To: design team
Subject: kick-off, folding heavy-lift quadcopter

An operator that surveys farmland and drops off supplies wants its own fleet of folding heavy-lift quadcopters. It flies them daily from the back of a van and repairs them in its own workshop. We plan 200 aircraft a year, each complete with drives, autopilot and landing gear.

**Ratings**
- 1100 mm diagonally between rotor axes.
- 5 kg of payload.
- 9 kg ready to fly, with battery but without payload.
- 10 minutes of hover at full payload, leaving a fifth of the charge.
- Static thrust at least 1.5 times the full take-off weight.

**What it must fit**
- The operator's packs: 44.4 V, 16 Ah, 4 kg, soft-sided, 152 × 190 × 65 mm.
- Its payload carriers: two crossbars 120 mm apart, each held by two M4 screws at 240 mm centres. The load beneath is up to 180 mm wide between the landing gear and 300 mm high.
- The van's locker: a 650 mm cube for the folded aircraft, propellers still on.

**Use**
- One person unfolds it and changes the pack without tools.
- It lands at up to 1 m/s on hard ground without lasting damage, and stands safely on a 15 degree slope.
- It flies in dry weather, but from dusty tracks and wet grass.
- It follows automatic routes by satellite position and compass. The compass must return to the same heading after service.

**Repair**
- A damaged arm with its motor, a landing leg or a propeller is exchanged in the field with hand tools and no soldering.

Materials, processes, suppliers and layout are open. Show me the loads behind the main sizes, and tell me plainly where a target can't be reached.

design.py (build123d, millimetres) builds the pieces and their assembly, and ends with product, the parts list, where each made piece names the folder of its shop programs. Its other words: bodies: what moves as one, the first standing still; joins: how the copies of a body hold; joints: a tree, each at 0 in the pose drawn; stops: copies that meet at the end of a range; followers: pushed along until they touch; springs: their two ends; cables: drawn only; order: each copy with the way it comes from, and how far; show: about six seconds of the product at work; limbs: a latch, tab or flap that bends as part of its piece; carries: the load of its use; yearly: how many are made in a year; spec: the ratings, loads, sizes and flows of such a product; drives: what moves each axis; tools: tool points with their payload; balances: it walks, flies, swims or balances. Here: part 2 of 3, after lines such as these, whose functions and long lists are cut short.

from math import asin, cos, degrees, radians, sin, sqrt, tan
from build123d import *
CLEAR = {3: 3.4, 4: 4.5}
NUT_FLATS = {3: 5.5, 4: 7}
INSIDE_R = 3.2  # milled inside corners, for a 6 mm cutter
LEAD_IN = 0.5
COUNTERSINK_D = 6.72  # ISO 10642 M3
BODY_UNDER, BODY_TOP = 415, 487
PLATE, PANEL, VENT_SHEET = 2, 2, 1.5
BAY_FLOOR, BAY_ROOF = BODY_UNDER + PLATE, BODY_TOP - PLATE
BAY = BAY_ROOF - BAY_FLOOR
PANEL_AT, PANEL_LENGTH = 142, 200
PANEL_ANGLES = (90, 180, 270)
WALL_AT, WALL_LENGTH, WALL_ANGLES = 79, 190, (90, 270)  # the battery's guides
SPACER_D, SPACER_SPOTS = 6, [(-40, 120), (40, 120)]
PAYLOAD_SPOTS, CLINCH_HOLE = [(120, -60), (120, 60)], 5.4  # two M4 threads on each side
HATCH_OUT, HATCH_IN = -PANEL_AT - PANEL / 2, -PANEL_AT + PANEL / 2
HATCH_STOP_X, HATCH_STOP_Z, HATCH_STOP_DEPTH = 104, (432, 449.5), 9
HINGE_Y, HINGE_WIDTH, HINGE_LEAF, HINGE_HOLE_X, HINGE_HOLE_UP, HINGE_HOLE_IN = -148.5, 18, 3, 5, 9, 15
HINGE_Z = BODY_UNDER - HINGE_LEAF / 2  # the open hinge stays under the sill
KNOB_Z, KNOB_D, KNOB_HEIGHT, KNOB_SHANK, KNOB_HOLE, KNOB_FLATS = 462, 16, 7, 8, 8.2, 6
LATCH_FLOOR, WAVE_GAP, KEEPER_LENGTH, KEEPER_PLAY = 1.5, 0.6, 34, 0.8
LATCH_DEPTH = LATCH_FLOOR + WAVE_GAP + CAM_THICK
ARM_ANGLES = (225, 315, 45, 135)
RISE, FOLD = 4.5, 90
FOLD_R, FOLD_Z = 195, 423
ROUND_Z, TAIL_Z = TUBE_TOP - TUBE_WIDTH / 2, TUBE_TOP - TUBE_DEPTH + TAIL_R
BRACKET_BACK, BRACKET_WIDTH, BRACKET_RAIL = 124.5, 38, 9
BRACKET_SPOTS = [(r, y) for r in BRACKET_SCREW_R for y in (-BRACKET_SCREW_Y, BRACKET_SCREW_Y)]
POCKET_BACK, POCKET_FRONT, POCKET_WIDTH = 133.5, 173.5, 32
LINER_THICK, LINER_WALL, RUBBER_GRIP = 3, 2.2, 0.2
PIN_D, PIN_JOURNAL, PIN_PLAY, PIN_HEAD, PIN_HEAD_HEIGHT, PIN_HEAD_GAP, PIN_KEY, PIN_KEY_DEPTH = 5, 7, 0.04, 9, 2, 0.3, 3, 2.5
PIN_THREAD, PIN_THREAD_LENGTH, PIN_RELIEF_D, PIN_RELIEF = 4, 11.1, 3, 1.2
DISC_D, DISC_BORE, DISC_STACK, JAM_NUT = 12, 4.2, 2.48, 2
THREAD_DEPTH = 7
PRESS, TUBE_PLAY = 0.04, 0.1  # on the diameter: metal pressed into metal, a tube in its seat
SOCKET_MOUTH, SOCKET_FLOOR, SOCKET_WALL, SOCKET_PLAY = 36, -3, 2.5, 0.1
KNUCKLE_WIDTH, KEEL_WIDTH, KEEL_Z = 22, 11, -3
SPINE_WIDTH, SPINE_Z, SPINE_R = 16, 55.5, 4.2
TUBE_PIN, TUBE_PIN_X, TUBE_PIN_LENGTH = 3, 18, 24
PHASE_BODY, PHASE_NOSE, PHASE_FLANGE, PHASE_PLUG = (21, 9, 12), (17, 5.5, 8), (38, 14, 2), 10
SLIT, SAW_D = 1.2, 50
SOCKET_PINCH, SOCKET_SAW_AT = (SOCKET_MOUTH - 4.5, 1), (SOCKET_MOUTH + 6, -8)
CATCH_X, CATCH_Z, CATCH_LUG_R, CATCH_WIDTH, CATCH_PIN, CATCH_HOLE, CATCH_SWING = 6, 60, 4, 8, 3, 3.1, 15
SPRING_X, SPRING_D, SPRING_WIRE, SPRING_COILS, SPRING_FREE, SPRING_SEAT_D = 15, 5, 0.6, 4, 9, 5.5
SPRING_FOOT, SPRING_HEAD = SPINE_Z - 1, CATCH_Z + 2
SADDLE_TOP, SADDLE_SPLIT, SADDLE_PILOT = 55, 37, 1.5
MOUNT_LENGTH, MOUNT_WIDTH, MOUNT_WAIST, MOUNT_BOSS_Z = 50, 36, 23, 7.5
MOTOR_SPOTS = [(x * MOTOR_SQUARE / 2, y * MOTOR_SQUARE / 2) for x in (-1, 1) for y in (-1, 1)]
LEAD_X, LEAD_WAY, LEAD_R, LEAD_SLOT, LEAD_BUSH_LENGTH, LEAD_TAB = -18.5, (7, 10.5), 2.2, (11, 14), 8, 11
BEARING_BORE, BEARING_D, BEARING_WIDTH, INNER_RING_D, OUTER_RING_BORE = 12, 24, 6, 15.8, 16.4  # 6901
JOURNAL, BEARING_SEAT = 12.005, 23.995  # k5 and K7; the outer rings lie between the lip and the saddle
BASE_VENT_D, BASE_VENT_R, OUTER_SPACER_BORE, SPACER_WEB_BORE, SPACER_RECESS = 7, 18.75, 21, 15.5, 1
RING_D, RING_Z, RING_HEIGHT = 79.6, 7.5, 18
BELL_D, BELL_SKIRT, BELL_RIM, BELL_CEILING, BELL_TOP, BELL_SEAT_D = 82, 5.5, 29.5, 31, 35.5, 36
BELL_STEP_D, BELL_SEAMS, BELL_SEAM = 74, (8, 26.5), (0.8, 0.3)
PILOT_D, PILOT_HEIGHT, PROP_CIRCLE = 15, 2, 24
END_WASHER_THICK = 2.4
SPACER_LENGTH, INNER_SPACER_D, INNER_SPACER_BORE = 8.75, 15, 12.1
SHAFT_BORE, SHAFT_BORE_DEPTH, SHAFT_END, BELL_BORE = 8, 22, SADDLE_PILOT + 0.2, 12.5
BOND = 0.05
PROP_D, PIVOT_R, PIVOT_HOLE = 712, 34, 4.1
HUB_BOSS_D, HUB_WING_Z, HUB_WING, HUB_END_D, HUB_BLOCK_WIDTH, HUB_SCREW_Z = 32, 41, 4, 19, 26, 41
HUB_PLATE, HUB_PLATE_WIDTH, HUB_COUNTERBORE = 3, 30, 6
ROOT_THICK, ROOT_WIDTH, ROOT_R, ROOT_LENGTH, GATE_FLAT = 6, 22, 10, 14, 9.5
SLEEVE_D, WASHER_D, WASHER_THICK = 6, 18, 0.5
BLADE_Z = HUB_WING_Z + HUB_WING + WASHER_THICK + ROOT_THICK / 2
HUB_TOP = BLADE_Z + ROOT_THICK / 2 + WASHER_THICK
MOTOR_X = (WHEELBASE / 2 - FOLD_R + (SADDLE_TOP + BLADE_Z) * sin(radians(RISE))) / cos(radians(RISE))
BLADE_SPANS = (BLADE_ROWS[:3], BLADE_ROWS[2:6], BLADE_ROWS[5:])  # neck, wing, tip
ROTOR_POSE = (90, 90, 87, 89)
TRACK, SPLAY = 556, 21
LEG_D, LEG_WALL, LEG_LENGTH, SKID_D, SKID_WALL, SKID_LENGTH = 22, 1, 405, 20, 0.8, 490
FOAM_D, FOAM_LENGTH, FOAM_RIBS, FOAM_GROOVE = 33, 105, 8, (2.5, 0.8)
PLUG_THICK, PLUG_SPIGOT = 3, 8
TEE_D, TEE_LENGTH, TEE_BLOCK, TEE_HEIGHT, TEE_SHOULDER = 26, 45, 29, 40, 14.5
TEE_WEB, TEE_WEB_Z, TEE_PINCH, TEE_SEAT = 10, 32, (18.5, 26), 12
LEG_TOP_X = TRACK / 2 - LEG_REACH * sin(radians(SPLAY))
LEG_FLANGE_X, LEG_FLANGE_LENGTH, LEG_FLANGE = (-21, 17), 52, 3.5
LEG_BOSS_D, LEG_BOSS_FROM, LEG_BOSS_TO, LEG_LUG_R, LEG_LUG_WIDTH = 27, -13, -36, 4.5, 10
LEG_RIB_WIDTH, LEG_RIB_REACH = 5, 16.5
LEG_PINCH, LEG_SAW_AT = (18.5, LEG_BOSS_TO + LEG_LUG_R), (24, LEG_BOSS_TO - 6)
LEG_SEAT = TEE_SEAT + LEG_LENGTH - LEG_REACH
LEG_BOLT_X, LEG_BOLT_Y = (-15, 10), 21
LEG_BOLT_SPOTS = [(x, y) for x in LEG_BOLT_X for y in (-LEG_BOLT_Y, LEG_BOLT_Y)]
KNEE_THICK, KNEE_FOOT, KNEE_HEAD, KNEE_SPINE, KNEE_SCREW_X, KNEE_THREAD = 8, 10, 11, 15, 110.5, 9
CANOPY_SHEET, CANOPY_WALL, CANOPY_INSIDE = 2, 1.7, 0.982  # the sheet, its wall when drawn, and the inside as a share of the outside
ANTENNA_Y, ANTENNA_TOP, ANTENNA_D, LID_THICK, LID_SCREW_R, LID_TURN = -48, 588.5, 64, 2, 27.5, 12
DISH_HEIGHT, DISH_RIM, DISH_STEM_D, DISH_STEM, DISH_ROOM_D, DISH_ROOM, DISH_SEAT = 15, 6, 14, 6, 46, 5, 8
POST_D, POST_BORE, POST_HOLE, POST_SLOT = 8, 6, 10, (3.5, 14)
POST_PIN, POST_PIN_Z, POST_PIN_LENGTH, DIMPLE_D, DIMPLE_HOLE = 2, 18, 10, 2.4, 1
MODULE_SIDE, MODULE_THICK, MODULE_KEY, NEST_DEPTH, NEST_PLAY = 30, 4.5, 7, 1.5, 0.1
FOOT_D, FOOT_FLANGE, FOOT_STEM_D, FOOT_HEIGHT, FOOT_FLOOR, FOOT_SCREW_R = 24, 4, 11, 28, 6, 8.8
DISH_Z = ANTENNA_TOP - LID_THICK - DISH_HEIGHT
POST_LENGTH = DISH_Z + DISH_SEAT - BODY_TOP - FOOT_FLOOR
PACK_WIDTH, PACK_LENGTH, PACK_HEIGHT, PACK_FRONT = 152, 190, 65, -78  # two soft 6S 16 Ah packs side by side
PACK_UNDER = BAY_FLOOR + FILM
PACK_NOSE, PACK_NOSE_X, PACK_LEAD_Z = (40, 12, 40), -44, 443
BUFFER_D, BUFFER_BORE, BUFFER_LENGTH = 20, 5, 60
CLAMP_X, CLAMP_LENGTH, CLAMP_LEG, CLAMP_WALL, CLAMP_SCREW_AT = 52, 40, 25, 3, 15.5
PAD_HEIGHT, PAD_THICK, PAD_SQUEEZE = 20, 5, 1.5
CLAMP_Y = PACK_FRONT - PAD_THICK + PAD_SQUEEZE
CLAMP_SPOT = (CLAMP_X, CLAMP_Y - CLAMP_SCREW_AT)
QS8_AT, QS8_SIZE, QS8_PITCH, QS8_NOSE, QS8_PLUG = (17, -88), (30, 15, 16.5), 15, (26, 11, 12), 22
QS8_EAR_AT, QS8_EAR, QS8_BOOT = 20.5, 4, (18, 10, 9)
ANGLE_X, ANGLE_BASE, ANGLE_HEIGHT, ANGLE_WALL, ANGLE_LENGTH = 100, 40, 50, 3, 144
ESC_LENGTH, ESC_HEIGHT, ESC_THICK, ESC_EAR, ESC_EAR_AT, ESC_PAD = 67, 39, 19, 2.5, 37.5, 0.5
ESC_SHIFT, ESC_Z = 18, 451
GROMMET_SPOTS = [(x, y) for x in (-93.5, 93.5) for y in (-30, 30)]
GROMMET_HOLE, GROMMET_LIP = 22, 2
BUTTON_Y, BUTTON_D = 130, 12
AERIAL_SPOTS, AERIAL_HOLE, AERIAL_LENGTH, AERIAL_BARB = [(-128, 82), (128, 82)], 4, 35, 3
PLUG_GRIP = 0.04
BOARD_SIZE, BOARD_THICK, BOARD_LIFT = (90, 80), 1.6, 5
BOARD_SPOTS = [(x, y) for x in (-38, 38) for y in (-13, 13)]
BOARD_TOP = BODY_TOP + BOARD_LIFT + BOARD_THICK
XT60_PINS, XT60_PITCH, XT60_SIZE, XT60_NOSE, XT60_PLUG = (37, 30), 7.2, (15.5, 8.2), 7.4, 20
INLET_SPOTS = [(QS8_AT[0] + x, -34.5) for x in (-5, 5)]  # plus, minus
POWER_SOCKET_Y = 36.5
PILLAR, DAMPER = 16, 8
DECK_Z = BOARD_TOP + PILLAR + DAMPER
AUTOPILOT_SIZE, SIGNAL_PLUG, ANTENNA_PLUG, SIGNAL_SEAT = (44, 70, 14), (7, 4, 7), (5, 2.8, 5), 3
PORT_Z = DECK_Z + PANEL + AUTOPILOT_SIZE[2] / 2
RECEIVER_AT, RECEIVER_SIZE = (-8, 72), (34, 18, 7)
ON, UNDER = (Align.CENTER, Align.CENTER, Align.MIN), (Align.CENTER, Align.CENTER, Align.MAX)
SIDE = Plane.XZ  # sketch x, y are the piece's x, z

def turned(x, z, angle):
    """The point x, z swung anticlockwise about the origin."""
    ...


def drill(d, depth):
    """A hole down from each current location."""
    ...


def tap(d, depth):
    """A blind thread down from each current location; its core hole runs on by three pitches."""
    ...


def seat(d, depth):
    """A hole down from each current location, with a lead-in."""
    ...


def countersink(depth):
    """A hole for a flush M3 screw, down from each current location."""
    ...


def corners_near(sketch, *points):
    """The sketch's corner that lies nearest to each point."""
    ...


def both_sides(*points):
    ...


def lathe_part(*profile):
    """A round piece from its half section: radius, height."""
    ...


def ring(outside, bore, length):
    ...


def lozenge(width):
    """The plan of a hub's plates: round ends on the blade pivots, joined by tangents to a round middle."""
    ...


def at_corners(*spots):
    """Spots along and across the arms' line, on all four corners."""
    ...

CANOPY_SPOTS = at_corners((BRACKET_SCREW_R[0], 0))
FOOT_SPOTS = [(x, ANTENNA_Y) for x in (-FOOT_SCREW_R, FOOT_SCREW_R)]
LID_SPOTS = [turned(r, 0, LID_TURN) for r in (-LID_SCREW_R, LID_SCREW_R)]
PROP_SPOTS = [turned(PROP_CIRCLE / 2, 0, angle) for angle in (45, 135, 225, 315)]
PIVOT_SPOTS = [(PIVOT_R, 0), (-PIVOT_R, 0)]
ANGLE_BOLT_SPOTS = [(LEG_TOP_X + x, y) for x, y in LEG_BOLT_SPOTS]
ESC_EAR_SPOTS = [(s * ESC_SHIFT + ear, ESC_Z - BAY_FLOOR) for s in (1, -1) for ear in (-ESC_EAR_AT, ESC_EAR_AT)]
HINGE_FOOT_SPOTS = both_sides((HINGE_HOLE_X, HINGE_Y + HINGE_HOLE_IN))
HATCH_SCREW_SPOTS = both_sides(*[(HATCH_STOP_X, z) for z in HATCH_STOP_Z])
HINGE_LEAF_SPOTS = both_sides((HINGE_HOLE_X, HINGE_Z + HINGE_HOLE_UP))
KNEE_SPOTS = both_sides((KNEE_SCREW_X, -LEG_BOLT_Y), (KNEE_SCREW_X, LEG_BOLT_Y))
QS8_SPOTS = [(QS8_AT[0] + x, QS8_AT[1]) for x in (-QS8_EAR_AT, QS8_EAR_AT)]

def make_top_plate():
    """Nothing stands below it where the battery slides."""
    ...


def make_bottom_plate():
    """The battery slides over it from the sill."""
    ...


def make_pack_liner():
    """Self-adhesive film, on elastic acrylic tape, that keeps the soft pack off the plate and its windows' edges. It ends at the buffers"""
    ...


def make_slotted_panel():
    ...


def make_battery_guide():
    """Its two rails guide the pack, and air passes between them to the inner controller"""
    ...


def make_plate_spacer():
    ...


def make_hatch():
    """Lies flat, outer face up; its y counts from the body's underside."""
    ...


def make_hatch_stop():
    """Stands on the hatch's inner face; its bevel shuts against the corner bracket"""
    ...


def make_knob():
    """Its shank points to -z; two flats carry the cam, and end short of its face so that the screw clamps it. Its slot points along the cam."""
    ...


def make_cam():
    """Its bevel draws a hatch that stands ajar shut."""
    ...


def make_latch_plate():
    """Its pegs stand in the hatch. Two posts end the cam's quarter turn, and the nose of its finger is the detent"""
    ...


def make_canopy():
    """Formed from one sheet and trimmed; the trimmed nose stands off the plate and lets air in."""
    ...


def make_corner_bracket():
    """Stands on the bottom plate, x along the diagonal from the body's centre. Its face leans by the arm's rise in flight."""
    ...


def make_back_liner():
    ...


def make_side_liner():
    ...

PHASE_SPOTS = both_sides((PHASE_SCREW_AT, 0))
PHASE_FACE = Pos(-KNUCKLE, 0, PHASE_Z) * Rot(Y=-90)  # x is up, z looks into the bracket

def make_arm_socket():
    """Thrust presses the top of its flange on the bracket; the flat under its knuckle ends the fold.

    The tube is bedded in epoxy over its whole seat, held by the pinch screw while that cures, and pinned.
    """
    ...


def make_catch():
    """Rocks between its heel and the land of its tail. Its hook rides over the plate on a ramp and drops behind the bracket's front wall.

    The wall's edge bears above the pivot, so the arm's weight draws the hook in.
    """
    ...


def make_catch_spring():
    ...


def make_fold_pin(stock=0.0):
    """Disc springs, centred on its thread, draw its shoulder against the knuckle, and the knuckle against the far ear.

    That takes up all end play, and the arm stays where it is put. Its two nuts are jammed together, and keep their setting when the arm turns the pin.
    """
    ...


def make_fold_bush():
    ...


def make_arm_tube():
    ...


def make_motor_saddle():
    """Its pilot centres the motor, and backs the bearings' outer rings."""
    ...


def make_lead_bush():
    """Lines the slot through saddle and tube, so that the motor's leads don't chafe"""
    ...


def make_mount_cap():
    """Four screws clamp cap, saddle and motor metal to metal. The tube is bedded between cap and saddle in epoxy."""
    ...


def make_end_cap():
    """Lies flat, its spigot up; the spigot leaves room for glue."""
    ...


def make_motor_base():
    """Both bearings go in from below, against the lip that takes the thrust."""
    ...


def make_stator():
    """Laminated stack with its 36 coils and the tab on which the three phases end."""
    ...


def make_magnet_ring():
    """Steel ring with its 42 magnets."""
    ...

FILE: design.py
def make_motor_bell():
    bore, wall, ring_top = BELL_BORE / 2, RING_D / 2 + BOND, RING_Z + RING_HEIGHT
    with BuildPart() as bell:
        with BuildSketch(SIDE):
            Polygon((wall + 0.3, BELL_SKIRT), (BELL_D / 2, BELL_SKIRT), (BELL_D / 2, BELL_RIM - 1), (BELL_D / 2 - 1.5, BELL_RIM + 0.5),
                    (BELL_STEP_D / 2, BELL_RIM + 0.5), (BELL_STEP_D / 2, BELL_RIM + 1.5), (BELL_SEAT_D / 2, BELL_TOP),
                    (bore, BELL_TOP), (bore, BELL_CEILING), (29, BELL_CEILING), (wall - 1.2, ring_top + 2.7), (wall - 1.2, ring_top), (wall, ring_top), (wall, BELL_SKIRT + 0.5))
            with Locations(*[(BELL_D / 2, z) for z in BELL_SEAMS]):
                Rectangle(2 * BELL_SEAM[1], BELL_SEAM[0], mode=Mode.SUBTRACT)
        revolve(axis=Axis.Z)
        with Locations(*PROP_SPOTS):
            Hole(1.5)
    return bell.part


def make_motor_shaft():
    """Its head takes the propeller's pull, and centres the hub; only the step under the head is pressed through the bell."""
    r, step, top = JOURNAL / 2, (BELL_BORE + PRESS) / 2, BELL_TOP + PILOT_HEIGHT
    with BuildPart() as shaft:
        with BuildSketch(SIDE):
            Polygon((0, SHAFT_END), (r - 0.4, SHAFT_END), (r, SHAFT_END + 0.6), (r, BELL_CEILING + 0.2), (step, BELL_CEILING + 0.7), (step, BELL_TOP),
                    (PILOT_D / 2 - 0.02, BELL_TOP), (PILOT_D / 2 - 0.02, top - 0.4), (PILOT_D / 2 - 0.4, top), (0, top))
        revolve(axis=Axis.Z)
        with Locations((0, 0, top)):
            drill(SHAFT_BORE, SHAFT_BORE_DEPTH)
        with Locations(Pos(Z=SHAFT_END) * Rot(X=180)):
            tap(3, THREAD_DEPTH)
    return shaft.part


def make_inner_spacer():
    with BuildPart() as spacer:
        add(ring(INNER_SPACER_D, INNER_SPACER_BORE, SPACER_LENGTH))
        chamfer(spacer.edges().filter_by(GeomType.CIRCLE).group_by(SortBy.RADIUS)[0], LEAD_IN)
    return spacer.part


def make_outer_spacer():
    """Its web holds the inner spacer on the axis until the shaft comes."""
    with BuildPart() as spacer:
        add(ring(BEARING_D - 0.1, SPACER_WEB_BORE, SPACER_LENGTH))
        with Locations(Pos(Z=SPACER_LENGTH), Rot(X=180)):
            drill(OUTER_SPACER_BORE, SPACER_RECESS)
    return spacer.part


def make_end_washer():
    with BuildPart() as washer:
        Cylinder(INNER_SPACER_D / 2, END_WASHER_THICK, align=UNDER)
        countersink(END_WASHER_THICK)
    return washer.part


# ---------------------------------------------------------------- propeller


def make_hub():
    """The block between the blades' roots ends their fold."""
    with BuildPart() as hub:
        with Locations((0, 0, BELL_TOP)):
            Cylinder(HUB_BOSS_D / 2, HUB_WING_Z - BELL_TOP, align=ON)
        with BuildSketch(Plane.XY.offset(HUB_WING_Z)):
            add(lozenge(HUB_BOSS_D + 4))
        extrude(amount=HUB_WING)
        with BuildSketch(Plane.XY.offset(HUB_WING_Z + HUB_WING)):
            RectangleRounded(2 * PIVOT_R - ROOT_WIDTH, HUB_BLOCK_WIDTH, 3)
        extrude(amount=HUB_TOP - HUB_WING_Z - HUB_WING)
        with Locations(Pos(Z=BELL_TOP) * Rot(X=180)):
            seat(PILOT_D, HUB_TOP - BELL_TOP)
        with Locations(*[(x, y, HUB_TOP) for x, y in PROP_SPOTS]):
            CounterBoreHole(CLEAR[3] / 2, HUB_COUNTERBORE / 2, HUB_TOP - HUB_SCREW_Z)
        with Locations(*PIVOT_SPOTS):
            Hole(PIVOT_HOLE / 2)
    return hub.part


def make_hub_plate():
    """The hub's screws pass through it, so that the propeller comes off whole."""
    with BuildPart() as plate:
        extrude(lozenge(HUB_PLATE_WIDTH), amount=HUB_PLATE)
        with Locations(*PIVOT_SPOTS):
            Hole(PIVOT_HOLE / 2)
        with Locations(*PROP_SPOTS):
            Hole(HUB_COUNTERBORE / 2)
    return plate.part


def blade_section(row, hand):
    """A flat-bottomed aerofoil with blunt edges; its mass lies well forward, against flutter."""
    x, lead_y, lead_z, trail_y, trail_z, thick, edge = row

    def skin(way, share):
        swell = {0: 0, 0.07: 0.68, 0.27: 1, 0.62: 0.52, 1: 0}
        return [(x, hand * (lead_y + (trail_y - lead_y) * t), lead_z + (trail_z - lead_z) * t + way * (edge / 2 + (thick - edge) * share * s)) for t, s in swell.items()]

    upper, lower = skin(1, 0.85), skin(-1, 0.15)
    curve = lambda points: Edge.make_spline(points, parameters=[0, 0.15, 0.4, 0.7, 1])
    return Face(Wire([curve(upper), Edge.make_line(upper[-1], lower[-1]), curve(lower), Edge.make_line(lower[0], upper[0])]))


def blade(hand):
    half = ROOT_WIDTH / 2
    with BuildPart() as piece:
        with BuildSketch():
            with BuildLine():
                Polyline((0, -ROOT_R), (6, -half), (ROOT_LENGTH, -half), (ROOT_LENGTH, half), (6, half), (0, ROOT_R))
                ThreePointArc((0, ROOT_R), (-ROOT_R, 0), (0, -ROOT_R))
            make_face()
            Circle(SLEEVE_D / 2 + 0.1, mode=Mode.SUBTRACT)
            with Locations((-GATE_FLAT, 0)):
                Rectangle(1, ROOT_WIDTH, align=(Align.MAX, Align.CENTER), mode=Mode.SUBTRACT)
        extrude(amount=ROOT_THICK / 2, both=True)
        for rows in BLADE_SPANS:
            loft([blade_section(row, hand) for row in rows])
    return piece.part


def make_anticlockwise_blade():
    return blade(1)


def make_clockwise_blade():
    return blade(-1)


def make_blade_sleeve():
    """Shorter than root and washers, so that the lock nut sets their friction."""
    return ring(SLEEVE_D, PIVOT_HOLE, ROOT_THICK + 2 * WASHER_THICK - 0.4)


def make_blade_washer():
    return ring(WASHER_D, SLEEVE_D + 0.2, WASHER_THICK)


# ---------------------------------------------------------------- landing gear

LEG_TILT = Rot(Y=-SPLAY)
LEG_SIDE = Plane(LEG_TILT * SIDE.location)


def make_leg_bracket():
    """Hangs under the bottom plate, its origin where the leg's axis meets the plate; x points outward."""
    r, leg, tip = LEG_BOSS_D / 2, Plane(LEG_TILT), LEG_PINCH[0] + LEG_LUG_R
    (inner, outer), rib = LEG_FLANGE_X, LEG_RIB_WIDTH / 2
    root = (-r / cos(radians(SPLAY)) + LEG_FLANGE * tan(radians(SPLAY)), -LEG_FLANGE)
    with BuildPart() as bracket:
        with BuildSketch(leg.offset(LEG_BOSS_FROM)) as boss:
            Circle(r)
            Rectangle(tip, LEG_LUG_WIDTH, align=(Align.MIN, Align.CENTER))
            Rectangle(LEG_RIB_WIDTH, 2 * LEG_RIB_REACH)
            fillet(corners_near(boss, (r, LEG_LUG_WIDTH / 2), (r, -LEG_LUG_WIDTH / 2), *both_sides((rib, r), (rib, -r))), INSIDE_R)
        extrude(amount=LEG_BOSS_TO - LEG_BOSS_FROM)
        with BuildSketch(LEG_SIDE) as lug:  # the pinch lug is faired into the boss
            knee, waist = (tip, LEG_PINCH[1] + 2), (r + 1, LEG_BOSS_FROM - 5)
            Polygon((-tip, 0), (-tip, LEG_BOSS_TO), (tip, LEG_BOSS_TO), knee, waist, (r + 1, 0))
            fillet(corners_near(lug, (tip, LEG_BOSS_TO), knee, waist), LEG_LUG_R)
        extrude(amount=LEG_BOSS_D, both=True, mode=Mode.INTERSECT)
        with BuildSketch(SIDE) as wedge:
            Polygon((inner + 1, 0), (inner + 1, -LEG_FLANGE), root, turned(-r, LEG_BOSS_FROM, SPLAY), turned(r + 1, LEG_BOSS_FROM, SPLAY), (outer, -LEG_FLANGE), (outer, 0))
            fillet(corners_near(wedge, root), INSIDE_R)
        extrude(amount=r + 1, both=True)
        with BuildSketch(SIDE) as ribs:  # run on from the boss into the flange
            roots = [(x / cos(radians(SPLAY)) + LEG_FLANGE * tan(radians(SPLAY)), -LEG_FLANGE) for x in (-rib, rib)]
            Polygon((inner + 1, 0), (inner + 1, -LEG_FLANGE), roots[0], *[turned(x, LEG_BOSS_FROM, SPLAY) for x in (-rib, rib)], roots[1], (outer, -LEG_FLANGE), (outer, 0))
            fillet(corners_near(ribs, *roots), INSIDE_R)
        extrude(amount=LEG_RIB_REACH, both=True)
        with BuildSketch(), Locations(((inner + outer) / 2, 0)):
            RectangleRounded(outer - inner, LEG_FLANGE_LENGTH, 4)
        extrude(amount=-LEG_FLANGE)
        with Locations(LEG_TILT * Pos(Z=LEG_BOSS_TO) * Rot(X=180)):
            seat(LEG_D + TUBE_PLAY, LEG_SEAT - LEG_BOSS_TO)
        with BuildSketch(LEG_SIDE), Locations(LEG_SAW_AT):
            Circle(SAW_D / 2)
        extrude(amount=SLIT / 2, both=True, mode=Mode.SUBTRACT)
        with Locations(LEG_SIDE), Locations(LEG_PINCH):
            Hole(1.5)
            drill(CLEAR[3], LEG_LUG_WIDTH)
        with Locations(*LEG_BOLT_SPOTS):
            Hole(CLEAR[4] / 2)
    return bracket.part


KNEE_HEIGHT = BAY - ANGLE_WALL


def make_knee():
    """Takes two leg bolts, and passes their moment to both plates as pull and push; the outer controller lies in its throat"""
    toe, nose, back = ANGLE_X + ANGLE_WALL + 1, KNEE_SCREW_X - KNEE_THICK / 2, ANGLE_X + ANGLE_BASE
    throat = [(back - KNEE_SPINE, KNEE_HEIGHT - KNEE_HEAD), (back - KNEE_SPINE, KNEE_FOOT)]
    with BuildPart() as knee:
        with BuildSketch(SIDE) as side:
            Polygon((toe, 0), (back, 0), (back, KNEE_HEIGHT), (nose, KNEE_HEIGHT), (nose, KNEE_HEIGHT - KNEE_HEAD), *throat, (toe, KNEE_FOOT))
            fillet(corners_near(side, *throat), 4.2)
        extrude(amount=KNEE_THICK / 2, both=True)
        with Locations(*[Pos(LEG_TOP_X + x) * Rot(X=180) for x in LEG_BOLT_X]):
            tap(4, KNEE_THREAD)
        with Locations((KNEE_SCREW_X, 0, KNEE_HEIGHT)):
            tap(3, THREAD_DEPTH)
    return knee.part


def make_leg():
    return ring(LEG_D, LEG_D - 2 * LEG_WALL, LEG_LENGTH)


def make_skid():
    return ring(SKID_D, SKID_D - 2 * SKID_WALL, SKID_LENGTH)


def make_tee():
    """The skid is bonded in its barrel; two screws pinch the leg in its slit collar."""
    r, web = TEE_D / 2, TEE_WEB / 2
    with BuildPart() as tee:
        with BuildSketch(SIDE) as barrel:
            Circle(r)
            Rectangle(TEE_WEB, TEE_WEB_Z, align=(Align.CENTER, Align.MIN))
            fillet(corners_near(barrel, *both_sides((web, r))), INSIDE_R)
        extrude(amount=TEE_LENGTH / 2, both=True)
        Box(TEE_D, TEE_BLOCK, TEE_SHOULDER, align=ON)
        with BuildSketch() as collar:
            Circle(r)
            Rectangle(TEE_WEB, TEE_LENGTH)
            fillet(corners_near(collar, *both_sides((web, r), (web, -r))), INSIDE_R)
        extrude(amount=TEE_WEB_Z)
        Cylinder(r, TEE_HEIGHT, align=ON)
        with Locations(*[Rot(X=side * 90) * Pos(Z=TEE_LENGTH / 2) for side in (-1, 1)]):
            seat(SKID_D + TUBE_PLAY, TEE_LENGTH)
        with Locations((0, 0, TEE_HEIGHT)):
            seat(LEG_D + TUBE_PLAY, TEE_HEIGHT - TEE_SEAT)
        with Locations((0, 0, TEE_SEAT)):
            Box(SLIT, TEE_LENGTH, TEE_HEIGHT, align=ON, mode=Mode.SUBTRACT)
        with Locations(Rot(Y=-90) * Rot(Z=-90)), Locations(*both_sides(TEE_PINCH)):
            Hole(1.5)
            drill(CLEAR[3], TEE_WEB)
    return tee.part


FOAM_GROOVES = [k * FOAM_LENGTH / FOAM_RIBS for k in range(1, FOAM_RIBS)]
FOAM_BORE = SKID_D - 1


def make_foam_sleeve():
    width, depth = FOAM_GROOVE
    with BuildPart() as sleeve:
        add(ring(FOAM_D, FOAM_BORE, FOAM_LENGTH))
        with BuildSketch(SIDE), Locations(*[(FOAM_D / 2, z) for z in FOAM_GROOVES]):
            Rectangle(2 * depth, width)
        revolve(axis=Axis.Z, mode=Mode.SUBTRACT)
    return sleeve.part


def make_skid_plug():
    r = SKID_D / 2 - SKID_WALL + 0.3
    return lathe_part((0, -PLUG_THICK), (SKID_D / 2 - 0.5, -PLUG_THICK), (SKID_D / 2, 0), (r, 0), (r, PLUG_SPIGOT - 1.5), (r - 0.8, PLUG_SPIGOT),
                      (r - 2.5, PLUG_SPIGOT), (r - 2.8, 0), (0, 0))

# ---------------------------------------------------------------- antenna, trays and board


def make_antenna_foot():
    stem, bore = FOOT_STEM_D / 2, POST_D / 2 + BOND
    with BuildPart() as foot:
        add(lathe_part((0, 0), (FOOT_D / 2, 0), (FOOT_D / 2, FOOT_FLANGE), (stem + 1, FOOT_FLANGE), (stem, FOOT_FLANGE + 3), (stem, FOOT_HEIGHT),
                       (bore + LEAD_IN, FOOT_HEIGHT), (bore, FOOT_HEIGHT - LEAD_IN), (bore, FOOT_FLOOR), (0, FOOT_FLOOR)))
        with Locations(*both_sides((FOOT_SCREW_R, 0))):
            Hole(1.5)
        with Locations(Plane.YZ), Locations((0, POST_PIN_Z)):
            Hole(POST_PIN / 2)
    return foot.part


DISH_SCREW_Z = DISH_STEM / 2
POST_SLOT_Z, DIMPLE_Z = PORT_Z + 3 - BODY_TOP - FOOT_FLOOR, POST_LENGTH - DISH_SEAT + DISH_SCREW_Z


def make_antenna_post():
    """A pin clocks it in its foot, and the point of the dish's screw finds its dimple: the compass goes back on the same heading."""
    with BuildPart() as post:
        add(ring(POST_D, POST_BORE, POST_LENGTH))
        with BuildSketch(SIDE), Locations((0, POST_SLOT_Z)):  # the lead leaves for the autopilot
            SlotOverall(POST_SLOT[1], POST_SLOT[0], rotation=90)
        extrude(amount=-POST_D, mode=Mode.SUBTRACT)
        with Locations(SIDE), Locations((0, POST_PIN_Z - FOOT_FLOOR)):
            Hole(POST_PIN / 2)
        with Locations(Pos(0, POST_D / 2, DIMPLE_Z) * Rot(X=-90)):
            CounterSinkHole(DIMPLE_HOLE / 2, DIMPLE_D / 2, POST_D / 2, counter_sink_angle=90)
    return post.part


def module_plan(grow=0.0):
    """The positioning module's outline; one corner is cut off as its key."""
    half = MODULE_SIDE / 2 + grow
    with BuildSketch() as plan:
        Polygon((-half, -half), (half, -half), (half, half - MODULE_KEY), (half - MODULE_KEY, half), (-half, half))
        fillet(plan.vertices(), INSIDE_R + grow)
    return plan.sketch


def make_antenna_dish():
    stem, bore, floor = DISH_STEM_D / 2, POST_D / 2 + BOND, DISH_HEIGHT - DISH_ROOM + NEST_DEPTH
    with BuildPart() as dish:
        add(lathe_part((bore, LEAD_IN), (bore + LEAD_IN, 0), (stem, 0), (stem, DISH_STEM), (13, DISH_STEM), (ANTENNA_D / 2, DISH_HEIGHT - DISH_RIM),
                       (ANTENNA_D / 2, DISH_HEIGHT), (DISH_ROOM_D / 2, DISH_HEIGHT), (DISH_ROOM_D / 2, floor), (POST_BORE / 2, floor), (POST_BORE / 2, DISH_SEAT), (bore, DISH_SEAT)))
        with BuildSketch(Plane.XY.offset(floor)):  # the module's nest
            add(module_plan(NEST_PLAY))
        extrude(amount=-NEST_DEPTH, mode=Mode.SUBTRACT)
        with Locations(*LID_SPOTS):
            Hole(1.5)
        with Locations(Pos(stem, 0, DISH_SCREW_Z) * Rot(Y=90)):
            drill(3, stem)
    return dish.part


def make_antenna_lid():
    with BuildPart() as lid:
        Cylinder(ANTENNA_D / 2, LID_THICK, align=ON)
        with Locations(*LID_SPOTS):
            Hole(CLEAR[3] / 2)
    return lid.part


def make_pack_buffer():
    """The pack is pushed home against two of these, which sit on the rear spacers."""
    return ring(BUFFER_D, BUFFER_BORE, BUFFER_LENGTH)


def angle_section(base, height, wall, length):
    """Extruded angle along y, its heel on the origin."""
    with BuildPart() as angle:
        with BuildSketch(SIDE):
            Rectangle(base, wall, align=Align.MIN)
            Rectangle(wall, height, align=Align.MIN)
        extrude(amount=length / 2, both=True)
    return angle.part


def make_pack_clamp():
    """Its pad holds the pack against the buffers; it comes out with its thumb screw."""
    with BuildPart() as clamp:
        add(angle_section(CLAMP_LEG, CLAMP_LEG, CLAMP_WALL, CLAMP_LENGTH))
        with Locations((CLAMP_SCREW_AT, 0)):
            Hole(CLEAR[4] / 2)
    return clamp.part


def make_autopilot_tray():
    with BuildPart() as tray:
        with BuildSketch() as plan:
            Rectangle(AUTOPILOT_SIZE[0], AUTOPILOT_SIZE[1] - 4)
            Rectangle(2 * BOARD_SPOTS[-1][0] + 10, 2 * BOARD_SPOTS[-1][1] + 10)
            fillet(plan.vertices(), 4)
        extrude(amount=PANEL)
        with Locations(*BOARD_SPOTS):
            Hole(CLEAR[3] / 2)
    return tray.part


def make_controller_angle():
    """Spreads the heat of two speed controllers, and carries the payload's nuts."""
    with BuildPart() as angle:
        add(angle_section(ANGLE_BASE, ANGLE_HEIGHT, ANGLE_WALL, ANGLE_LENGTH))
        with Locations(*[(x - ANGLE_X, y) for x, y in PAYLOAD_SPOTS]):
            Hole(CLINCH_HOLE / 2)
        with Locations(*[(x - ANGLE_X, y) for x, y in ANGLE_BOLT_SPOTS]):
            Hole(CLEAR[4] / 2)
        with Locations(Plane.YZ), Locations(*ESC_EAR_SPOTS):
            Hole(1.5)
    return angle.part


def make_distribution_board():
    with BuildPart() as board:
        with BuildSketch():
            RectangleRounded(*BOARD_SIZE, 2)
        extrude(amount=BOARD_THICK)
        with Locations(*BOARD_SPOTS):
            Hole(1.6)
        with Locations(*INLET_SPOTS):
            Hole(2.2)
        with GridLocations(2 * XT60_PINS[0], 2 * XT60_PINS[1], 2, 2), GridLocations(0, XT60_PITCH, 1, 2):
            Hole(1.35)
    return board.part


# ---------------------------------------------------------------- bought parts


def screw(d, length, head, key):
    """Head up, with its hexagon socket; head lists the head's radius and height from the bearing face up."""
    height = head[-1][1]
    with BuildPart() as piece:
        add(lathe_part((0, -length), (d * 0.38, -length), (d / 2, d * 0.12 - length), (d / 2, head[0][1]), *head, (0, height)))
        with BuildSketch(Plane.XY.offset(height)):
            RegularPolygon(key / 2, 6, major_radius=False)
        extrude(amount=-d * 0.35, mode=Mode.SUBTRACT)
    return piece.part


def button_screw(d, length):
    return screw(d, length, [(0.95 * d, 0), (0.95 * d, 0.08 * d), (0.86 * d, 0.22 * d), (0.42 * d, 0.55 * d)], {3: 2, 4: 2.5}[d])


def cap_screw(d, length):
    r = {3: 2.75, 4: 3.5}[d]
    return screw(d, length, [(r, 0), (r, 0.9 * d), (0.9 * r, d)], {3: 2.5, 4: 3}[d])


def flush_screw(length):
    return screw(3, length, [(1.51, -1.85), (COUNTERSINK_D / 2, 0)], 2)


def make_thumb_screw():
    return lathe_part((0, -8), (1.6, -8), (2, -7.6), (2, 0), (4, 0), (4, 6), (8, 6), (8, 9.5), (0, 9.5))


def make_dish_screw():
    """Its cone lies in the post's dimple; the origin is the cone's apex."""
    with BuildPart() as piece:
        add(lathe_part((0, 0.4), (0.4, 0.4), (1.5, 1.5), (1.5, 4.4), (0, 4.4)))
        with BuildSketch(Plane.XY.offset(4.4)):
            RegularPolygon(0.75, 6, major_radius=False)
        extrude(amount=-1.2, mode=Mode.SUBTRACT)
    return piece.part


def press_nut(body, shank, shank_length):
    """An M4 nut whose shank is pressed down into its sheet."""
    return lathe_part((2, -shank_length), (shank / 2, -shank_length), (shank / 2, 0), (body / 2, 0), (body / 2, 2), (2, 2))


def lock_nut(d):
    flats = NUT_FLATS[d]
    with BuildPart() as nut:
        with BuildSketch():
            RegularPolygon(flats / 2, 6, major_radius=False)
        extrude(amount=0.8 * d)
        Cylinder(0.46 * flats, d + 1, align=ON)
        Hole(d / 2)
    return nut.part


def make_fold_jam_nut():
    with BuildPart() as nut:
        with BuildSketch():
            RegularPolygon(NUT_FLATS[PIN_THREAD] / 2, 6, major_radius=False)
        extrude(amount=JAM_NUT)
        Hole(PIN_THREAD / 2)
    return nut.part


def make_fixed_leaf():
    """Half of the hatch's hinge; the origin is on its pin."""
    with BuildPart() as leaf:
        with BuildSketch(Plane.YZ):
            Circle(3.3)
            Rectangle(HINGE_HOLE_IN + 4.5, HINGE_LEAF, align=(Align.MIN, Align.CENTER))
        extrude(amount=HINGE_WIDTH / 2, both=True)
        Box(8.4, 7.6, 8, mode=Mode.SUBTRACT)
        Cylinder(1, HINGE_WIDTH, rotation=(0, 90, 0))
        with Locations(*both_sides((HINGE_HOLE_X, HINGE_HOLE_IN))):
            Hole(1.5)
    return leaf.part


def make_moving_leaf():
    """Its tongue meets the fixed leaf when the hatch hangs open."""
    back = HATCH_OUT - HINGE_Y
    with BuildPart() as leaf:
        with BuildSketch(Plane.YZ):
            Circle(3.3)
            Polygon((-2, 0), (3, 0), (3, 6.5), (-2, 6.5), (-6.5, 3.5), (-6.5, HINGE_LEAF / 2), (-2, HINGE_LEAF / 2))
            Circle(1.03, mode=Mode.SUBTRACT)
        extrude(amount=4.1, both=True)
        with Locations((0, back, HINGE_HOLE_UP)):
            Box(HINGE_WIDTH, HINGE_LEAF, 7.4, align=(Align.CENTER, Align.MAX, Align.CENTER))
        with Locations(SIDE), Locations(*both_sides((HINGE_HOLE_X, HINGE_HOLE_UP))):
            Hole(1.5)
    return leaf.part


def controller_plate(thick):
    """The back of a speed controller, with its two ears."""
    with BuildSketch() as back:
        RectangleRounded(ESC_LENGTH, ESC_HEIGHT, 3)
        SlotCenterToCenter(2 * ESC_EAR_AT, 8)
        with Locations(*both_sides((ESC_EAR_AT, 0))):
            Circle(1.6, mode=Mode.SUBTRACT)
    with BuildPart() as plate:
        extrude(back.sketch, amount=thick)
    return plate.part


def make_speed_controller():
    with BuildPart() as controller:
        add(controller_plate(ESC_EAR))
        with BuildSketch():
            RectangleRounded(ESC_LENGTH, ESC_HEIGHT, 3)
        extrude(amount=ESC_THICK)
        with Locations((0, 0, ESC_THICK)), GridLocations(0, 4, 1, 8):  # cooling fins
            Box(ESC_LENGTH, 2, 2.5, align=UNDER, mode=Mode.SUBTRACT)
    return controller.part


def make_battery():
    """Its origin is the middle of its front lower edge. Its nose holds protection and fuse; beside that is the loop to pull it by."""
    with BuildPart() as pack:
        Box(PACK_WIDTH, PACK_LENGTH, PACK_HEIGHT, align=(Align.CENTER, Align.MIN, Align.MIN))
        fillet(pack.edges(), 4)
        with Locations((PACK_NOSE_X, 0, PACK_LEAD_Z - PACK_UNDER)):
            Box(*PACK_NOSE, align=(Align.CENTER, Align.MAX, Align.CENTER))
        with BuildSketch(Plane.XY.offset(5)):
            Circle(18)
            Circle(16.5, mode=Mode.SUBTRACT)
        extrude(amount=12)
    return pack.part


def make_battery_socket():
    """Its mouth is flush with the bay's roof; its boot turns the leads toward the board."""
    width, depth, height = QS8_SIZE
    with BuildPart() as socket:
        with BuildSketch():
            RectangleRounded(width, depth, 2)
        extrude(amount=height)
        with BuildSketch(Plane.XY.offset(PLATE)):
            SlotCenterToCenter(2 * QS8_EAR_AT, 8)
            with Locations(*both_sides((QS8_EAR_AT, 0))):
                Circle(1.5, mode=Mode.SUBTRACT)
        extrude(amount=QS8_EAR)
        with Locations((0, depth / 2, height)):
            Box(*QS8_BOOT, align=(Align.CENTER, Align.MIN, Align.MAX))
        Box(QS8_NOSE[0], QS8_NOSE[1] - PLUG_GRIP, QS8_NOSE[2], align=ON, mode=Mode.SUBTRACT)
    return socket.part


def make_battery_plug():
    with BuildPart() as plug:
        with BuildSketch():
            RectangleRounded(*QS8_SIZE[:2], 2)
        extrude(amount=-QS8_PLUG)
        Box(*QS8_NOSE, align=ON)
    return plug.part


def phase_nose(grip=0.0):
    """One end is square, so that the plug goes in one way only."""
    length, width, _ = PHASE_NOSE
    with BuildSketch() as nose:
        SlotOverall(length, width - grip)
        Rectangle(length / 2, width - grip, align=(Align.MIN, Align.CENTER))
    return nose.sketch


def make_phase_socket():
    length, width, thick = PHASE_FLANGE
    with BuildPart() as socket:
        with BuildSketch():
            RectangleRounded(length, width, 4)
            with Locations(*PHASE_SPOTS):
                Circle(1.6, mode=Mode.SUBTRACT)
        extrude(amount=thick)
        with BuildSketch():
            SlotOverall(*PHASE_BODY[:2])
        extrude(amount=-PHASE_BODY[2])
        with BuildSketch(Plane.XY.offset(thick)):
            add(phase_nose(PLUG_GRIP))
        extrude(amount=-PHASE_NOSE[2], mode=Mode.SUBTRACT)
    return socket.part


def make_phase_plug():
    with BuildPart() as plug:
        with BuildSketch():
            SlotOverall(*PHASE_BODY[:2])
        extrude(amount=PHASE_PLUG)
        extrude(phase_nose(), amount=-PHASE_NOSE[2])
    return plug.part


def make_positioning_module():
    with BuildPart() as module:
        extrude(module_plan(), amount=MODULE_THICK)
    return module.part


def block(x, y, z):
    with BuildPart() as piece:
        Box(x, y, z, align=ON)
    return piece.part


def make_grommet():
    r, bore = GROMMET_HOLE / 2, GROMMET_HOLE / 2 - GROMMET_LIP
    return lathe_part((bore, -GROMMET_LIP), (r + GROMMET_LIP, -GROMMET_LIP), (r + GROMMET_LIP, 0), (r, 0), (r, PLATE), (r + GROMMET_LIP, PLATE),
                      (r + GROMMET_LIP, PLATE + GROMMET_LIP), (bore, PLATE + GROMMET_LIP))


def make_arming_button():
    return lathe_part((0, 0), (BUTTON_D / 2, 0), (BUTTON_D / 2, 4), (3.5, 4), (3.5, 5), (2, 5), (2, 7), (0, 7))


def make_aerial():
    """Hangs under the bottom plate, clear of the metal; its barb snaps in above it."""
    r = AERIAL_HOLE / 2 - 0.05
    return lathe_part((0, -AERIAL_LENGTH), (1.2, -AERIAL_LENGTH), (1.5, -4), (3.5, -1.5), (3.5, 0), (r, 0), (r, PLATE), (r + 0.45, PLATE),
                      (r - 0.8, PLATE + AERIAL_BARB), (0, PLATE + AERIAL_BARB))


def make_pillar():
    with BuildPart() as pillar:
        with BuildSketch():
            RegularPolygon(2.75, 6, major_radius=False)
        extrude(amount=PILLAR)
        Hole(1.5)
    return pillar.part


def make_damper():
    """Silicone bobbin: an M3 stud below, an M3 thread above."""
    return lathe_part((0, -6), (1.5, -6), (1.5, 0), (4, 0), (4, 1.5), (3.2, DAMPER / 2), (4, DAMPER - 1.5), (4, DAMPER), (1.5, DAMPER), (1.5, DAMPER - 5), (0, DAMPER - 5))


XT60_EDGE = BOARD_SIZE[0] / 2 - XT60_PINS[0]


def make_outlet():
    """XT60 socket lying on the board, its origin between its pins, its nose toward +x."""
    width, height = XT60_SIZE
    with BuildPart() as socket:
        with Locations((XT60_EDGE, 0)):
            Box(XT60_EDGE + 2, width, height, align=(Align.MAX, Align.CENTER, Align.MIN))
        with Locations((XT60_EDGE, 0, height / 2)):
            Box(XT60_NOSE, width - 2, height - 2, align=(Align.MIN, Align.CENTER, Align.CENTER))
    return socket.part


def make_controller_plug():
    with BuildPart() as plug:
        with Locations((XT60_EDGE, 0)):
            Box(XT60_PLUG, *XT60_SIZE, align=(Align.MIN, Align.CENTER, Align.MIN))
        with Locations((XT60_EDGE, 0, XT60_SIZE[1] / 2)):
            Box(XT60_NOSE, XT60_SIZE[0] - 2, XT60_SIZE[1] - 2 - PLUG_GRIP, align=(Align.MIN, Align.CENTER, Align.CENTER), mode=Mode.SUBTRACT)
    return plug.part


def port(x, y, heading):
    """Where a signal plug seats in a face of the autopilot that looks along the heading."""
    return Pos(x, y, AUTOPILOT_SIZE[2] / 2) * Rot(Z=heading) * Pos(X=-SIGNAL_SEAT) * Plane.YZ.location


PORT_SIDE, PORT_END, PORT_Y, PORT_X = AUTOPILOT_SIZE[0] / 2, AUTOPILOT_SIZE[1] / 2, 28, 13
# Four speed controllers, receiver, power, arming button
PORTS = [*[port(sx * PORT_SIDE, sy * PORT_Y, 90 - 90 * sx) for sx, sy in ((-1, 1), (1, 1), (1, -1), (-1, -1))], *[port(x, PORT_END, 90) for x in (PORT_X, 0, -PORT_X)]]
ANTENNA_PORT = port(PORT_X, -PORT_END, -90)


def make_autopilot():
    with BuildPart() as autopilot:
        Box(*AUTOPILOT_SIZE, align=ON)
        chamfer(autopilot.edges().group_by(Axis.Z)[-1], 1.5)
        for places, (width, height, _) in ((PORTS, SIGNAL_PLUG), ([ANTENNA_PORT], ANTENNA_PLUG)):
            with Locations(*places):
                Box(width, height - PLUG_GRIP, SIGNAL_SEAT, align=ON, mode=Mode.SUBTRACT)
    return autopilot.part


# ---------------------------------------------------------------- places

FLIP = Rot(X=180)
CORNERS = [Rot(Z=angle) for angle in ARM_ANGLES]
ARMS = [corner * Pos(FOLD_R, 0, FOLD_Z) * Rot(Y=-RISE) for corner in CORNERS]
MOUNTS = [arm * Pos(X=MOTOR_X) for arm in ARMS]
MOTORS = [mount * Pos(Z=SADDLE_TOP) for mount in MOUNTS]
ROTORS = [motor * Rot(Z=angle) for motor, angle in zip(MOTORS, ROTOR_POSE)]
PIVOTS = [rotor * Rot(Z=angle) * Pos(PIVOT_R, 0, BLADE_Z) for rotor in ROTORS for angle in (0, 180)]
SIDES = [Rot(Z=0), Rot(Z=180)]
LEGS = [side * Pos(TRACK / 2, 0, FOAM_D / 2) * LEG_TILT for side in SIDES]
LEG_BRACKETS = [side * Pos(LEG_TOP_X, 0, BODY_UNDER) for side in SIDES]
SKID_ENDS = [leg * end * Pos(Y=SKID_LENGTH / 2) * Rot(X=90) for leg in LEGS for end in SIDES]
# Speed controllers in the arms' order: the outer ones feed the front right and the rear left motor
INNER_ESC, OUTER_ESC = Pos(ANGLE_X, ESC_SHIFT, ESC_Z) * Rot(Z=180) * Plane.YZ.location, Pos(ANGLE_X + ANGLE_WALL, -ESC_SHIFT, ESC_Z) * Plane.YZ.location
ESCS = [SIDES[1] * INNER_ESC, OUTER_ESC, INNER_ESC, SIDES[1] * OUTER_ESC]
OUTLETS = [side * Pos(XT60_PINS[0], s * XT60_PINS[1], BOARD_TOP) for side, s in ((SIDES[1], -1), (SIDES[0], 1), (SIDES[0], -1), (SIDES[1], 1))]
HINGE = Pos(0, HINGE_Y, HINGE_Z)
KNOB = Pos(0, HATCH_OUT, KNOB_Z) * Rot(X=90)
LATCH = KNOB * Pos(Z=-PANEL)
CAM = LATCH * Pos(Z=-LATCH_DEPTH)
CLAMP = Pos(CLAMP_X, CLAMP_Y, BAY_FLOOR) * Rot(Z=-90)
QS8 = Pos(*QS8_AT, BAY_ROOF)
PHASE_PORTS = [arm * PHASE_FACE for arm in ARMS]
DISH = Pos(0, ANTENNA_Y, DISH_Z)
AUTOPILOT = Pos(Z=DECK_Z + PANEL)
ALONG_Y = Rot(X=-90)  # turns a part's z to +y


def spread(spots, z, turn=Location(), on=(Location(),)):
    """One place for each spot at that height, on each of the frames."""
    return [frame * Pos(x, y, z) * turn for frame in on for x, y in spots]


if __name__ == "__main__":
    bracket, saddle, mount_cap = make_corner_bracket(), make_motor_saddle(), make_mount_cap()
    m3x6, m3x8, m3x10, m3x10_cap = button_screw(3, 6), button_screw(3, 8), button_screw(3, 10), cap_screw(3, 10)
    m3x6_flush, m4_nut, clinch_nut, inner_spacer = flush_screw(6), lock_nut(4), press_nut(7.9, CLINCH_HOLE, 0.9), make_inner_spacer()
    copies = lambda piece, places: [place * piece for place in places]
    over = lambda frames, *shifts: [frame * shift for frame in frames for shift in shifts]
    bearing_seats = over(MOTORS, Pos(Z=SADDLE_PILOT), Pos(Z=SADDLE_PILOT + BEARING_WIDTH + SPACER_LENGTH))
    shaft_ends = over(ROTORS, Pos(Z=SADDLE_PILOT - END_WASHER_THICK) * FLIP)
    assembly = Compound(children=[
        Pos(Z=BODY_UNDER) * make_bottom_plate(),  # Bottom plate-1
        Pos(Z=BAY_ROOF) * make_top_plate(),  # Top plate-1
        *copies(bracket, over(CORNERS[:2], Pos(Z=BAY_FLOOR))),  # Front corner bracket
        *copies(bracket, over(CORNERS[2:], Pos(Z=BAY_FLOOR))),  # Rear corner bracket
        *copies(make_back_liner(), over(CORNERS[::2], Pos(POCKET_BACK - LINER_THICK, 0, BAY_FLOOR) * Plane.YZ.location)),  # Back liner
        *copies(make_side_liner(), over(CORNERS[1::2], Pos(0, BRACKET_WIDTH / 2, BAY_FLOOR) * SIDE.location)),  # Side liner
        *copies(make_plate_spacer(), spread(SPACER_SPOTS, BAY_FLOOR)),  # Plate spacer
        *copies(m3x8, spread(at_corners(*BRACKET_SPOTS) + SPACER_SPOTS, BODY_UNDER, FLIP)),  # Bottom screw
        *copies(m3x8, spread(at_corners(*BRACKET_SPOTS) + SPACER_SPOTS + KNEE_SPOTS, BODY_TOP)),  # Top screw
        *copies(make_slotted_panel(), [Rot(Z=angle) * Pos(0, VENT_SHEET / 2 - PANEL_AT, BAY_FLOOR + BAY / 2) * Rot(X=90) for angle in PANEL_ANGLES]),  # Slotted panel
        *copies(make_battery_guide(), [Rot(Z=angle) * Pos(0, PANEL / 2 - WALL_AT, BAY_FLOOR + BAY / 2) * Rot(X=90) for angle in WALL_ANGLES]),  # Battery guide
        Pos(Z=BODY_TOP) * make_canopy(),  # Canopy-1
        *copies(m3x10, spread(CANOPY_SPOTS, BODY_TOP + CANOPY_WALL)),  # Canopy screw
        Pos(0, HATCH_IN, BODY_UNDER) * Rot(X=90) * make_hatch(),  # Hatch-1
        *copies(make_hatch_stop(), [Rot(Y=angle) * Pos(HATCH_STOP_X, HATCH_IN, sum(HATCH_STOP_Z) / 2 * cos(radians(angle))) * ALONG_Y for angle in (0, 180)]),  # Hatch stop
        *copies(screw(2.9, 9.5, [(2.75, 0), (2.75, 1.4), (1.8, 2.4)], 2), [Pos(x, HATCH_OUT, z) * Rot(X=90) for x, z in HATCH_SCREW_SPOTS]),  # Hatch stop screw
        HINGE * make_fixed_leaf(),  # Fixed leaf-1
        HINGE * make_moving_leaf(),  # Moving leaf-1
        *copies(m3x6_flush, spread(HINGE_FOOT_SPOTS, BAY_FLOOR)),  # Sill screw
        *copies(button_screw(3, 5), [Pos(x, HATCH_IN, z) * ALONG_Y for x, z in HINGE_LEAF_SPOTS]),  # Hinge screw
        KNOB * make_knob(),  # Knob-1
        LATCH * make_latch_plate(),  # Latch plate-1
        LATCH * Pos(Z=-LATCH_FLOOR - 0.5) * ring(16, 8.4, 0.5),  # Wave washer-1
        CAM * make_cam(),  # Cam-1
        CAM * FLIP * button_screw(4, 6),  # Cam screw-1
        *copies(make_arm_socket(), ARMS),  # Arm socket
        *copies(make_fold_bush(), over(ARMS, *[turn * Pos(Y=-KNUCKLE_WIDTH / 2) * ALONG_Y for turn in SIDES])),  # Fold bush
        *copies(make_fold_pin(), over(ARMS, Pos(Y=BRACKET_WIDTH / 2 + PIN_HEAD_GAP) * Rot(X=90))),  # Fold pin
        *copies(ring(DISC_D, DISC_BORE, DISC_STACK), over(ARMS, Pos(Y=-BRACKET_WIDTH / 2) * Rot(X=90))),  # Disc spring pack
        *copies(make_fold_jam_nut(), over(ARMS, Pos(Y=-BRACKET_WIDTH / 2 - DISC_STACK) * Rot(X=90))),  # Fold jam nut
        *copies(m4_nut, over(ARMS, Pos(Y=-BRACKET_WIDTH / 2 - DISC_STACK - JAM_NUT) * Rot(X=90))),  # Fold nut
        *copies(make_catch(), over(ARMS, Pos(CATCH_X, 0, CATCH_Z))),  # Catch
        *copies(ring(CATCH_PIN, 1.8, SPINE_WIDTH), over(ARMS, Pos(CATCH_X, -SPINE_WIDTH / 2, CATCH_Z) * ALONG_Y)),  # Catch pin
        *copies(make_catch_spring(), over(ARMS, Pos(SPRING_X, 0, SPRING_FOOT))),  # Catch spring
        *copies(m3x10_cap, over(ARMS, Pos(SOCKET_PINCH[0], KEEL_WIDTH / 2, SOCKET_PINCH[1]) * ALONG_Y)),  # Socket screw
        *copies(make_arm_tube(), over(ARMS, Pos(X=SOCKET_FLOOR))),  # Arm tube
        *copies(ring(TUBE_PIN, 1.8, TUBE_PIN_LENGTH), over(ARMS, Pos(TUBE_PIN_X, -TUBE_PIN_LENGTH / 2, ROUND_Z) * ALONG_Y)),  # Tube pin
        *copies(make_phase_socket(), PHASE_PORTS),  # Phase socket
        *copies(m3x6, spread(PHASE_SPOTS, PHASE_FLANGE[2], on=PHASE_PORTS)),  # Phase screw
        *copies(make_phase_plug(), over(PHASE_PORTS, Pos(Z=PHASE_FLANGE[2]))),  # Phase plug
        *copies(saddle, MOUNTS[:2]),  # Front motor saddle
        *copies(saddle, MOUNTS[2:]),  # Rear motor saddle
        *copies(make_lead_bush(), over(MOUNTS, Pos(LEAD_X, 0, SADDLE_TOP))),  # Lead bush
        *copies(mount_cap, MOUNTS[:2]),  # Front mount cap
        *copies(mount_cap, MOUNTS[2:]),  # Rear mount cap
        *copies(cap_screw(4, 55), spread(MOTOR_SPOTS, MOUNT_BOSS_Z, FLIP, MOUNTS)),  # Motor screw
        *copies(make_end_cap(), over(MOUNTS, Pos(X=MOUNT_LENGTH / 2) * Rot(Z=180) * Plane.YZ.location)),  # End cap
        *copies(make_motor_base(), MOTORS),  # Motor base
        *copies(make_stator(), MOTORS),  # Stator
        *copies(ring(BEARING_D, OUTER_RING_BORE, BEARING_WIDTH), bearing_seats),  # Bearing outer ring
        *copies(ring(INNER_RING_D, BEARING_BORE, BEARING_WIDTH), bearing_seats),  # Bearing inner ring

        *copies(make_outer_spacer(), over(MOTORS, Pos(Z=SADDLE_PILOT + BEARING_WIDTH))),  # Outer spacer
        *copies(inner_spacer, over(MOTORS, Pos(Z=SADDLE_PILOT + BEARING_WIDTH), Pos(Z=BELL_CEILING - SPACER_LENGTH))),  # Inner spacer
        *copies(make_motor_shaft(), ROTORS),  # Motor shaft
        *copies(make_motor_bell(), ROTORS),  # Motor bell
        *copies(make_magnet_ring(), over(ROTORS, Pos(Z=RING_Z))),  # Magnet ring
        *copies(make_end_washer(), shaft_ends),  # End washer
        *copies(flush_screw(8), shaft_ends),  # Shaft screw
        *copies(make_hub(), ROTORS),  # Hub
        *copies(m3x10_cap, spread(PROP_SPOTS, HUB_SCREW_Z, on=ROTORS)),  # Hub screw
        *copies(make_hub_plate(), over(ROTORS, Pos(Z=HUB_TOP))),  # Hub plate
        *copies(make_anticlockwise_blade(), PIVOTS[0:2] + PIVOTS[4:6]),  # Anticlockwise blade
        *copies(make_clockwise_blade(), PIVOTS[2:4] + PIVOTS[6:8]),  # Clockwise blade
        *copies(make_blade_sleeve(), spread(PIVOT_SPOTS, HUB_WING_Z + HUB_WING, on=ROTORS)),  # Blade sleeve
        *copies(make_blade_washer(), over(PIVOTS, Pos(Z=-ROOT_THICK / 2 - WASHER_THICK), Pos(Z=ROOT_THICK / 2))),  # Blade washer
        *copies(button_screw(4, 20), spread(PIVOT_SPOTS, HUB_TOP + HUB_PLATE, on=ROTORS)),  # Blade screw
        *copies(m4_nut, spread(PIVOT_SPOTS, HUB_WING_Z, FLIP, ROTORS)),  # Blade nut
        *copies(make_leg_bracket(), LEG_BRACKETS),  # Leg bracket
        *copies(button_screw(4, 16), spread(LEG_BOLT_SPOTS, -LEG_FLANGE, FLIP, LEG_BRACKETS)),  # Leg bolt
        *copies(make_knee(), over(SIDES, *[Pos(0, y, BAY_FLOOR + ANGLE_WALL) for y in (-LEG_BOLT_Y, LEG_BOLT_Y)])),  # Knee
        *copies(m3x10_cap, over(LEG_BRACKETS, LEG_TILT * Pos(LEG_PINCH[0], LEG_LUG_WIDTH / 2, LEG_PINCH[1]) * ALONG_Y)),  # Leg screw
        *copies(make_leg(), over(LEGS, Pos(Z=TEE_SEAT))),  # Leg
        *copies(make_tee(), LEGS),  # Tee
        *copies(m3x10_cap, over(LEGS, *[Pos(TEE_WEB / 2, y, z) * Rot(Y=90) for y, z in both_sides(TEE_PINCH)])),  # Tee screw
        *copies(make_skid(), SKID_ENDS[::2]),  # Skid
        *copies(make_foam_sleeve(), over(SKID_ENDS, Pos(Z=-PLUG_THICK))),  # Foam sleeve
        *copies(make_skid_plug(), SKID_ENDS),  # Skid plug
        *copies(make_controller_angle(), over(SIDES, Pos(ANGLE_X, 0, BAY_FLOOR))),  # Controller angle
        *copies(clinch_nut, spread(PAYLOAD_SPOTS, BAY_FLOOR + ANGLE_WALL, on=SIDES)),  # Payload nut
        *copies(controller_plate(ESC_PAD), ESCS),  # Thermal pad
        *copies(make_speed_controller(), over(ESCS, Pos(Z=ESC_PAD))),  # Speed controller
        *copies(m3x6, spread(both_sides((ESC_EAR_AT, 0)), ESC_PAD + ESC_EAR, on=ESCS)),  # Controller screw
        Pos(Z=BAY_FLOOR) * make_pack_liner(),  # Pack liner-1
        Pos(0, PACK_FRONT, PACK_UNDER) * make_battery(),  # Battery-1
        *copies(make_pack_buffer(), spread(SPACER_SPOTS, BAY_FLOOR)),  # Pack buffer
        CLAMP * make_pack_clamp(),  # Pack clamp-1
        CLAMP * Pos(-PAD_THICK / 2, 0, CLAMP_LEG - PAD_HEIGHT) * block(PAD_THICK, CLAMP_LENGTH, PAD_HEIGHT),  # Clamp pad-1
        Pos(*CLAMP_SPOT, BAY_FLOOR + CLAMP_WALL) * make_thumb_screw(),  # Thumb screw-1
        Pos(*CLAMP_SPOT, BODY_UNDER) * FLIP * clinch_nut,  # Clamp nut-1
        QS8 * make_battery_socket(),  # Battery socket-1
        *copies(m3x6_flush, spread(QS8_SPOTS, BAY_ROOF, FLIP)),  # Battery socket screw
        QS8 * make_battery_plug(),  # Battery plug-1
        *copies(make_grommet(), spread(GROMMET_SPOTS, BAY_ROOF)),  # Grommet
        Pos(0, BUTTON_Y, BODY_TOP) * make_arming_button(),  # Arming button-1
        Pos(Z=BODY_TOP + BOARD_LIFT) * make_distribution_board(),  # Distribution board-1
        *copies(make_outlet(), OUTLETS),  # Outlet
        *copies(make_controller_plug(), OUTLETS),  # Controller plug
        Pos(0, POWER_SOCKET_Y, BOARD_TOP) * block(10.8, 6, 4.3),  # Power socket-1
        *copies(ring(6, 3.2, BOARD_LIFT), spread(BOARD_SPOTS, BODY_TOP)),  # Board post
        *copies(flush_screw(16), spread(BOARD_SPOTS, BAY_ROOF, FLIP)),  # Board screw
        *copies(make_pillar(), spread(BOARD_SPOTS, BOARD_TOP)),  # Pillar
        *copies(make_damper(), spread(BOARD_SPOTS, BOARD_TOP + PILLAR)),  # Damper
        Pos(Z=DECK_Z) * make_autopilot_tray(),  # Autopilot tray-1
        *copies(m3x6, spread(BOARD_SPOTS, DECK_Z + PANEL)),  # Damper screw
        AUTOPILOT * make_autopilot(),  # Autopilot-1
        *copies(block(*SIGNAL_PLUG), over([AUTOPILOT], *PORTS)),  # Signal plug
        AUTOPILOT * ANTENNA_PORT * block(*ANTENNA_PLUG),  # Antenna plug-1
        Pos(*RECEIVER_AT, BODY_TOP) * block(*RECEIVER_SIZE),  # Receiver-1
        *copies(make_aerial(), spread(AERIAL_SPOTS, BODY_UNDER)),  # Aerial
        Pos(0, ANTENNA_Y, BODY_TOP) * make_antenna_foot(),  # Antenna foot-1
        *copies(m3x6_flush, spread(FOOT_SPOTS, BAY_ROOF, FLIP)),  # Foot screw
        Pos(0, ANTENNA_Y, BODY_TOP + FOOT_FLOOR) * Rot(Z=-90) * make_antenna_post(),  # Antenna post-1
        Pos(-POST_PIN_LENGTH / 2, ANTENNA_Y, BODY_TOP + POST_PIN_Z) * Rot(Y=90) * ring(POST_PIN, 1.2, POST_PIN_LENGTH),  # Post pin-1
        DISH * make_antenna_dish(),  # Antenna dish-1
        DISH * Pos((POST_D - DIMPLE_D) / 2, 0, DISH_SCREW_Z) * Rot(Y=90) * make_dish_screw(),  # Dish screw-1
        DISH * Pos(Z=DISH_HEIGHT - DISH_ROOM) * make_positioning_module(),  # Positioning module-1
        DISH * Pos(Z=DISH_HEIGHT) * make_antenna_lid(),  # Antenna lid-1
        *copies(m3x8, spread(LID_SPOTS, DISH_HEIGHT + LID_THICK, on=[DISH])),  # Lid screw
    ])
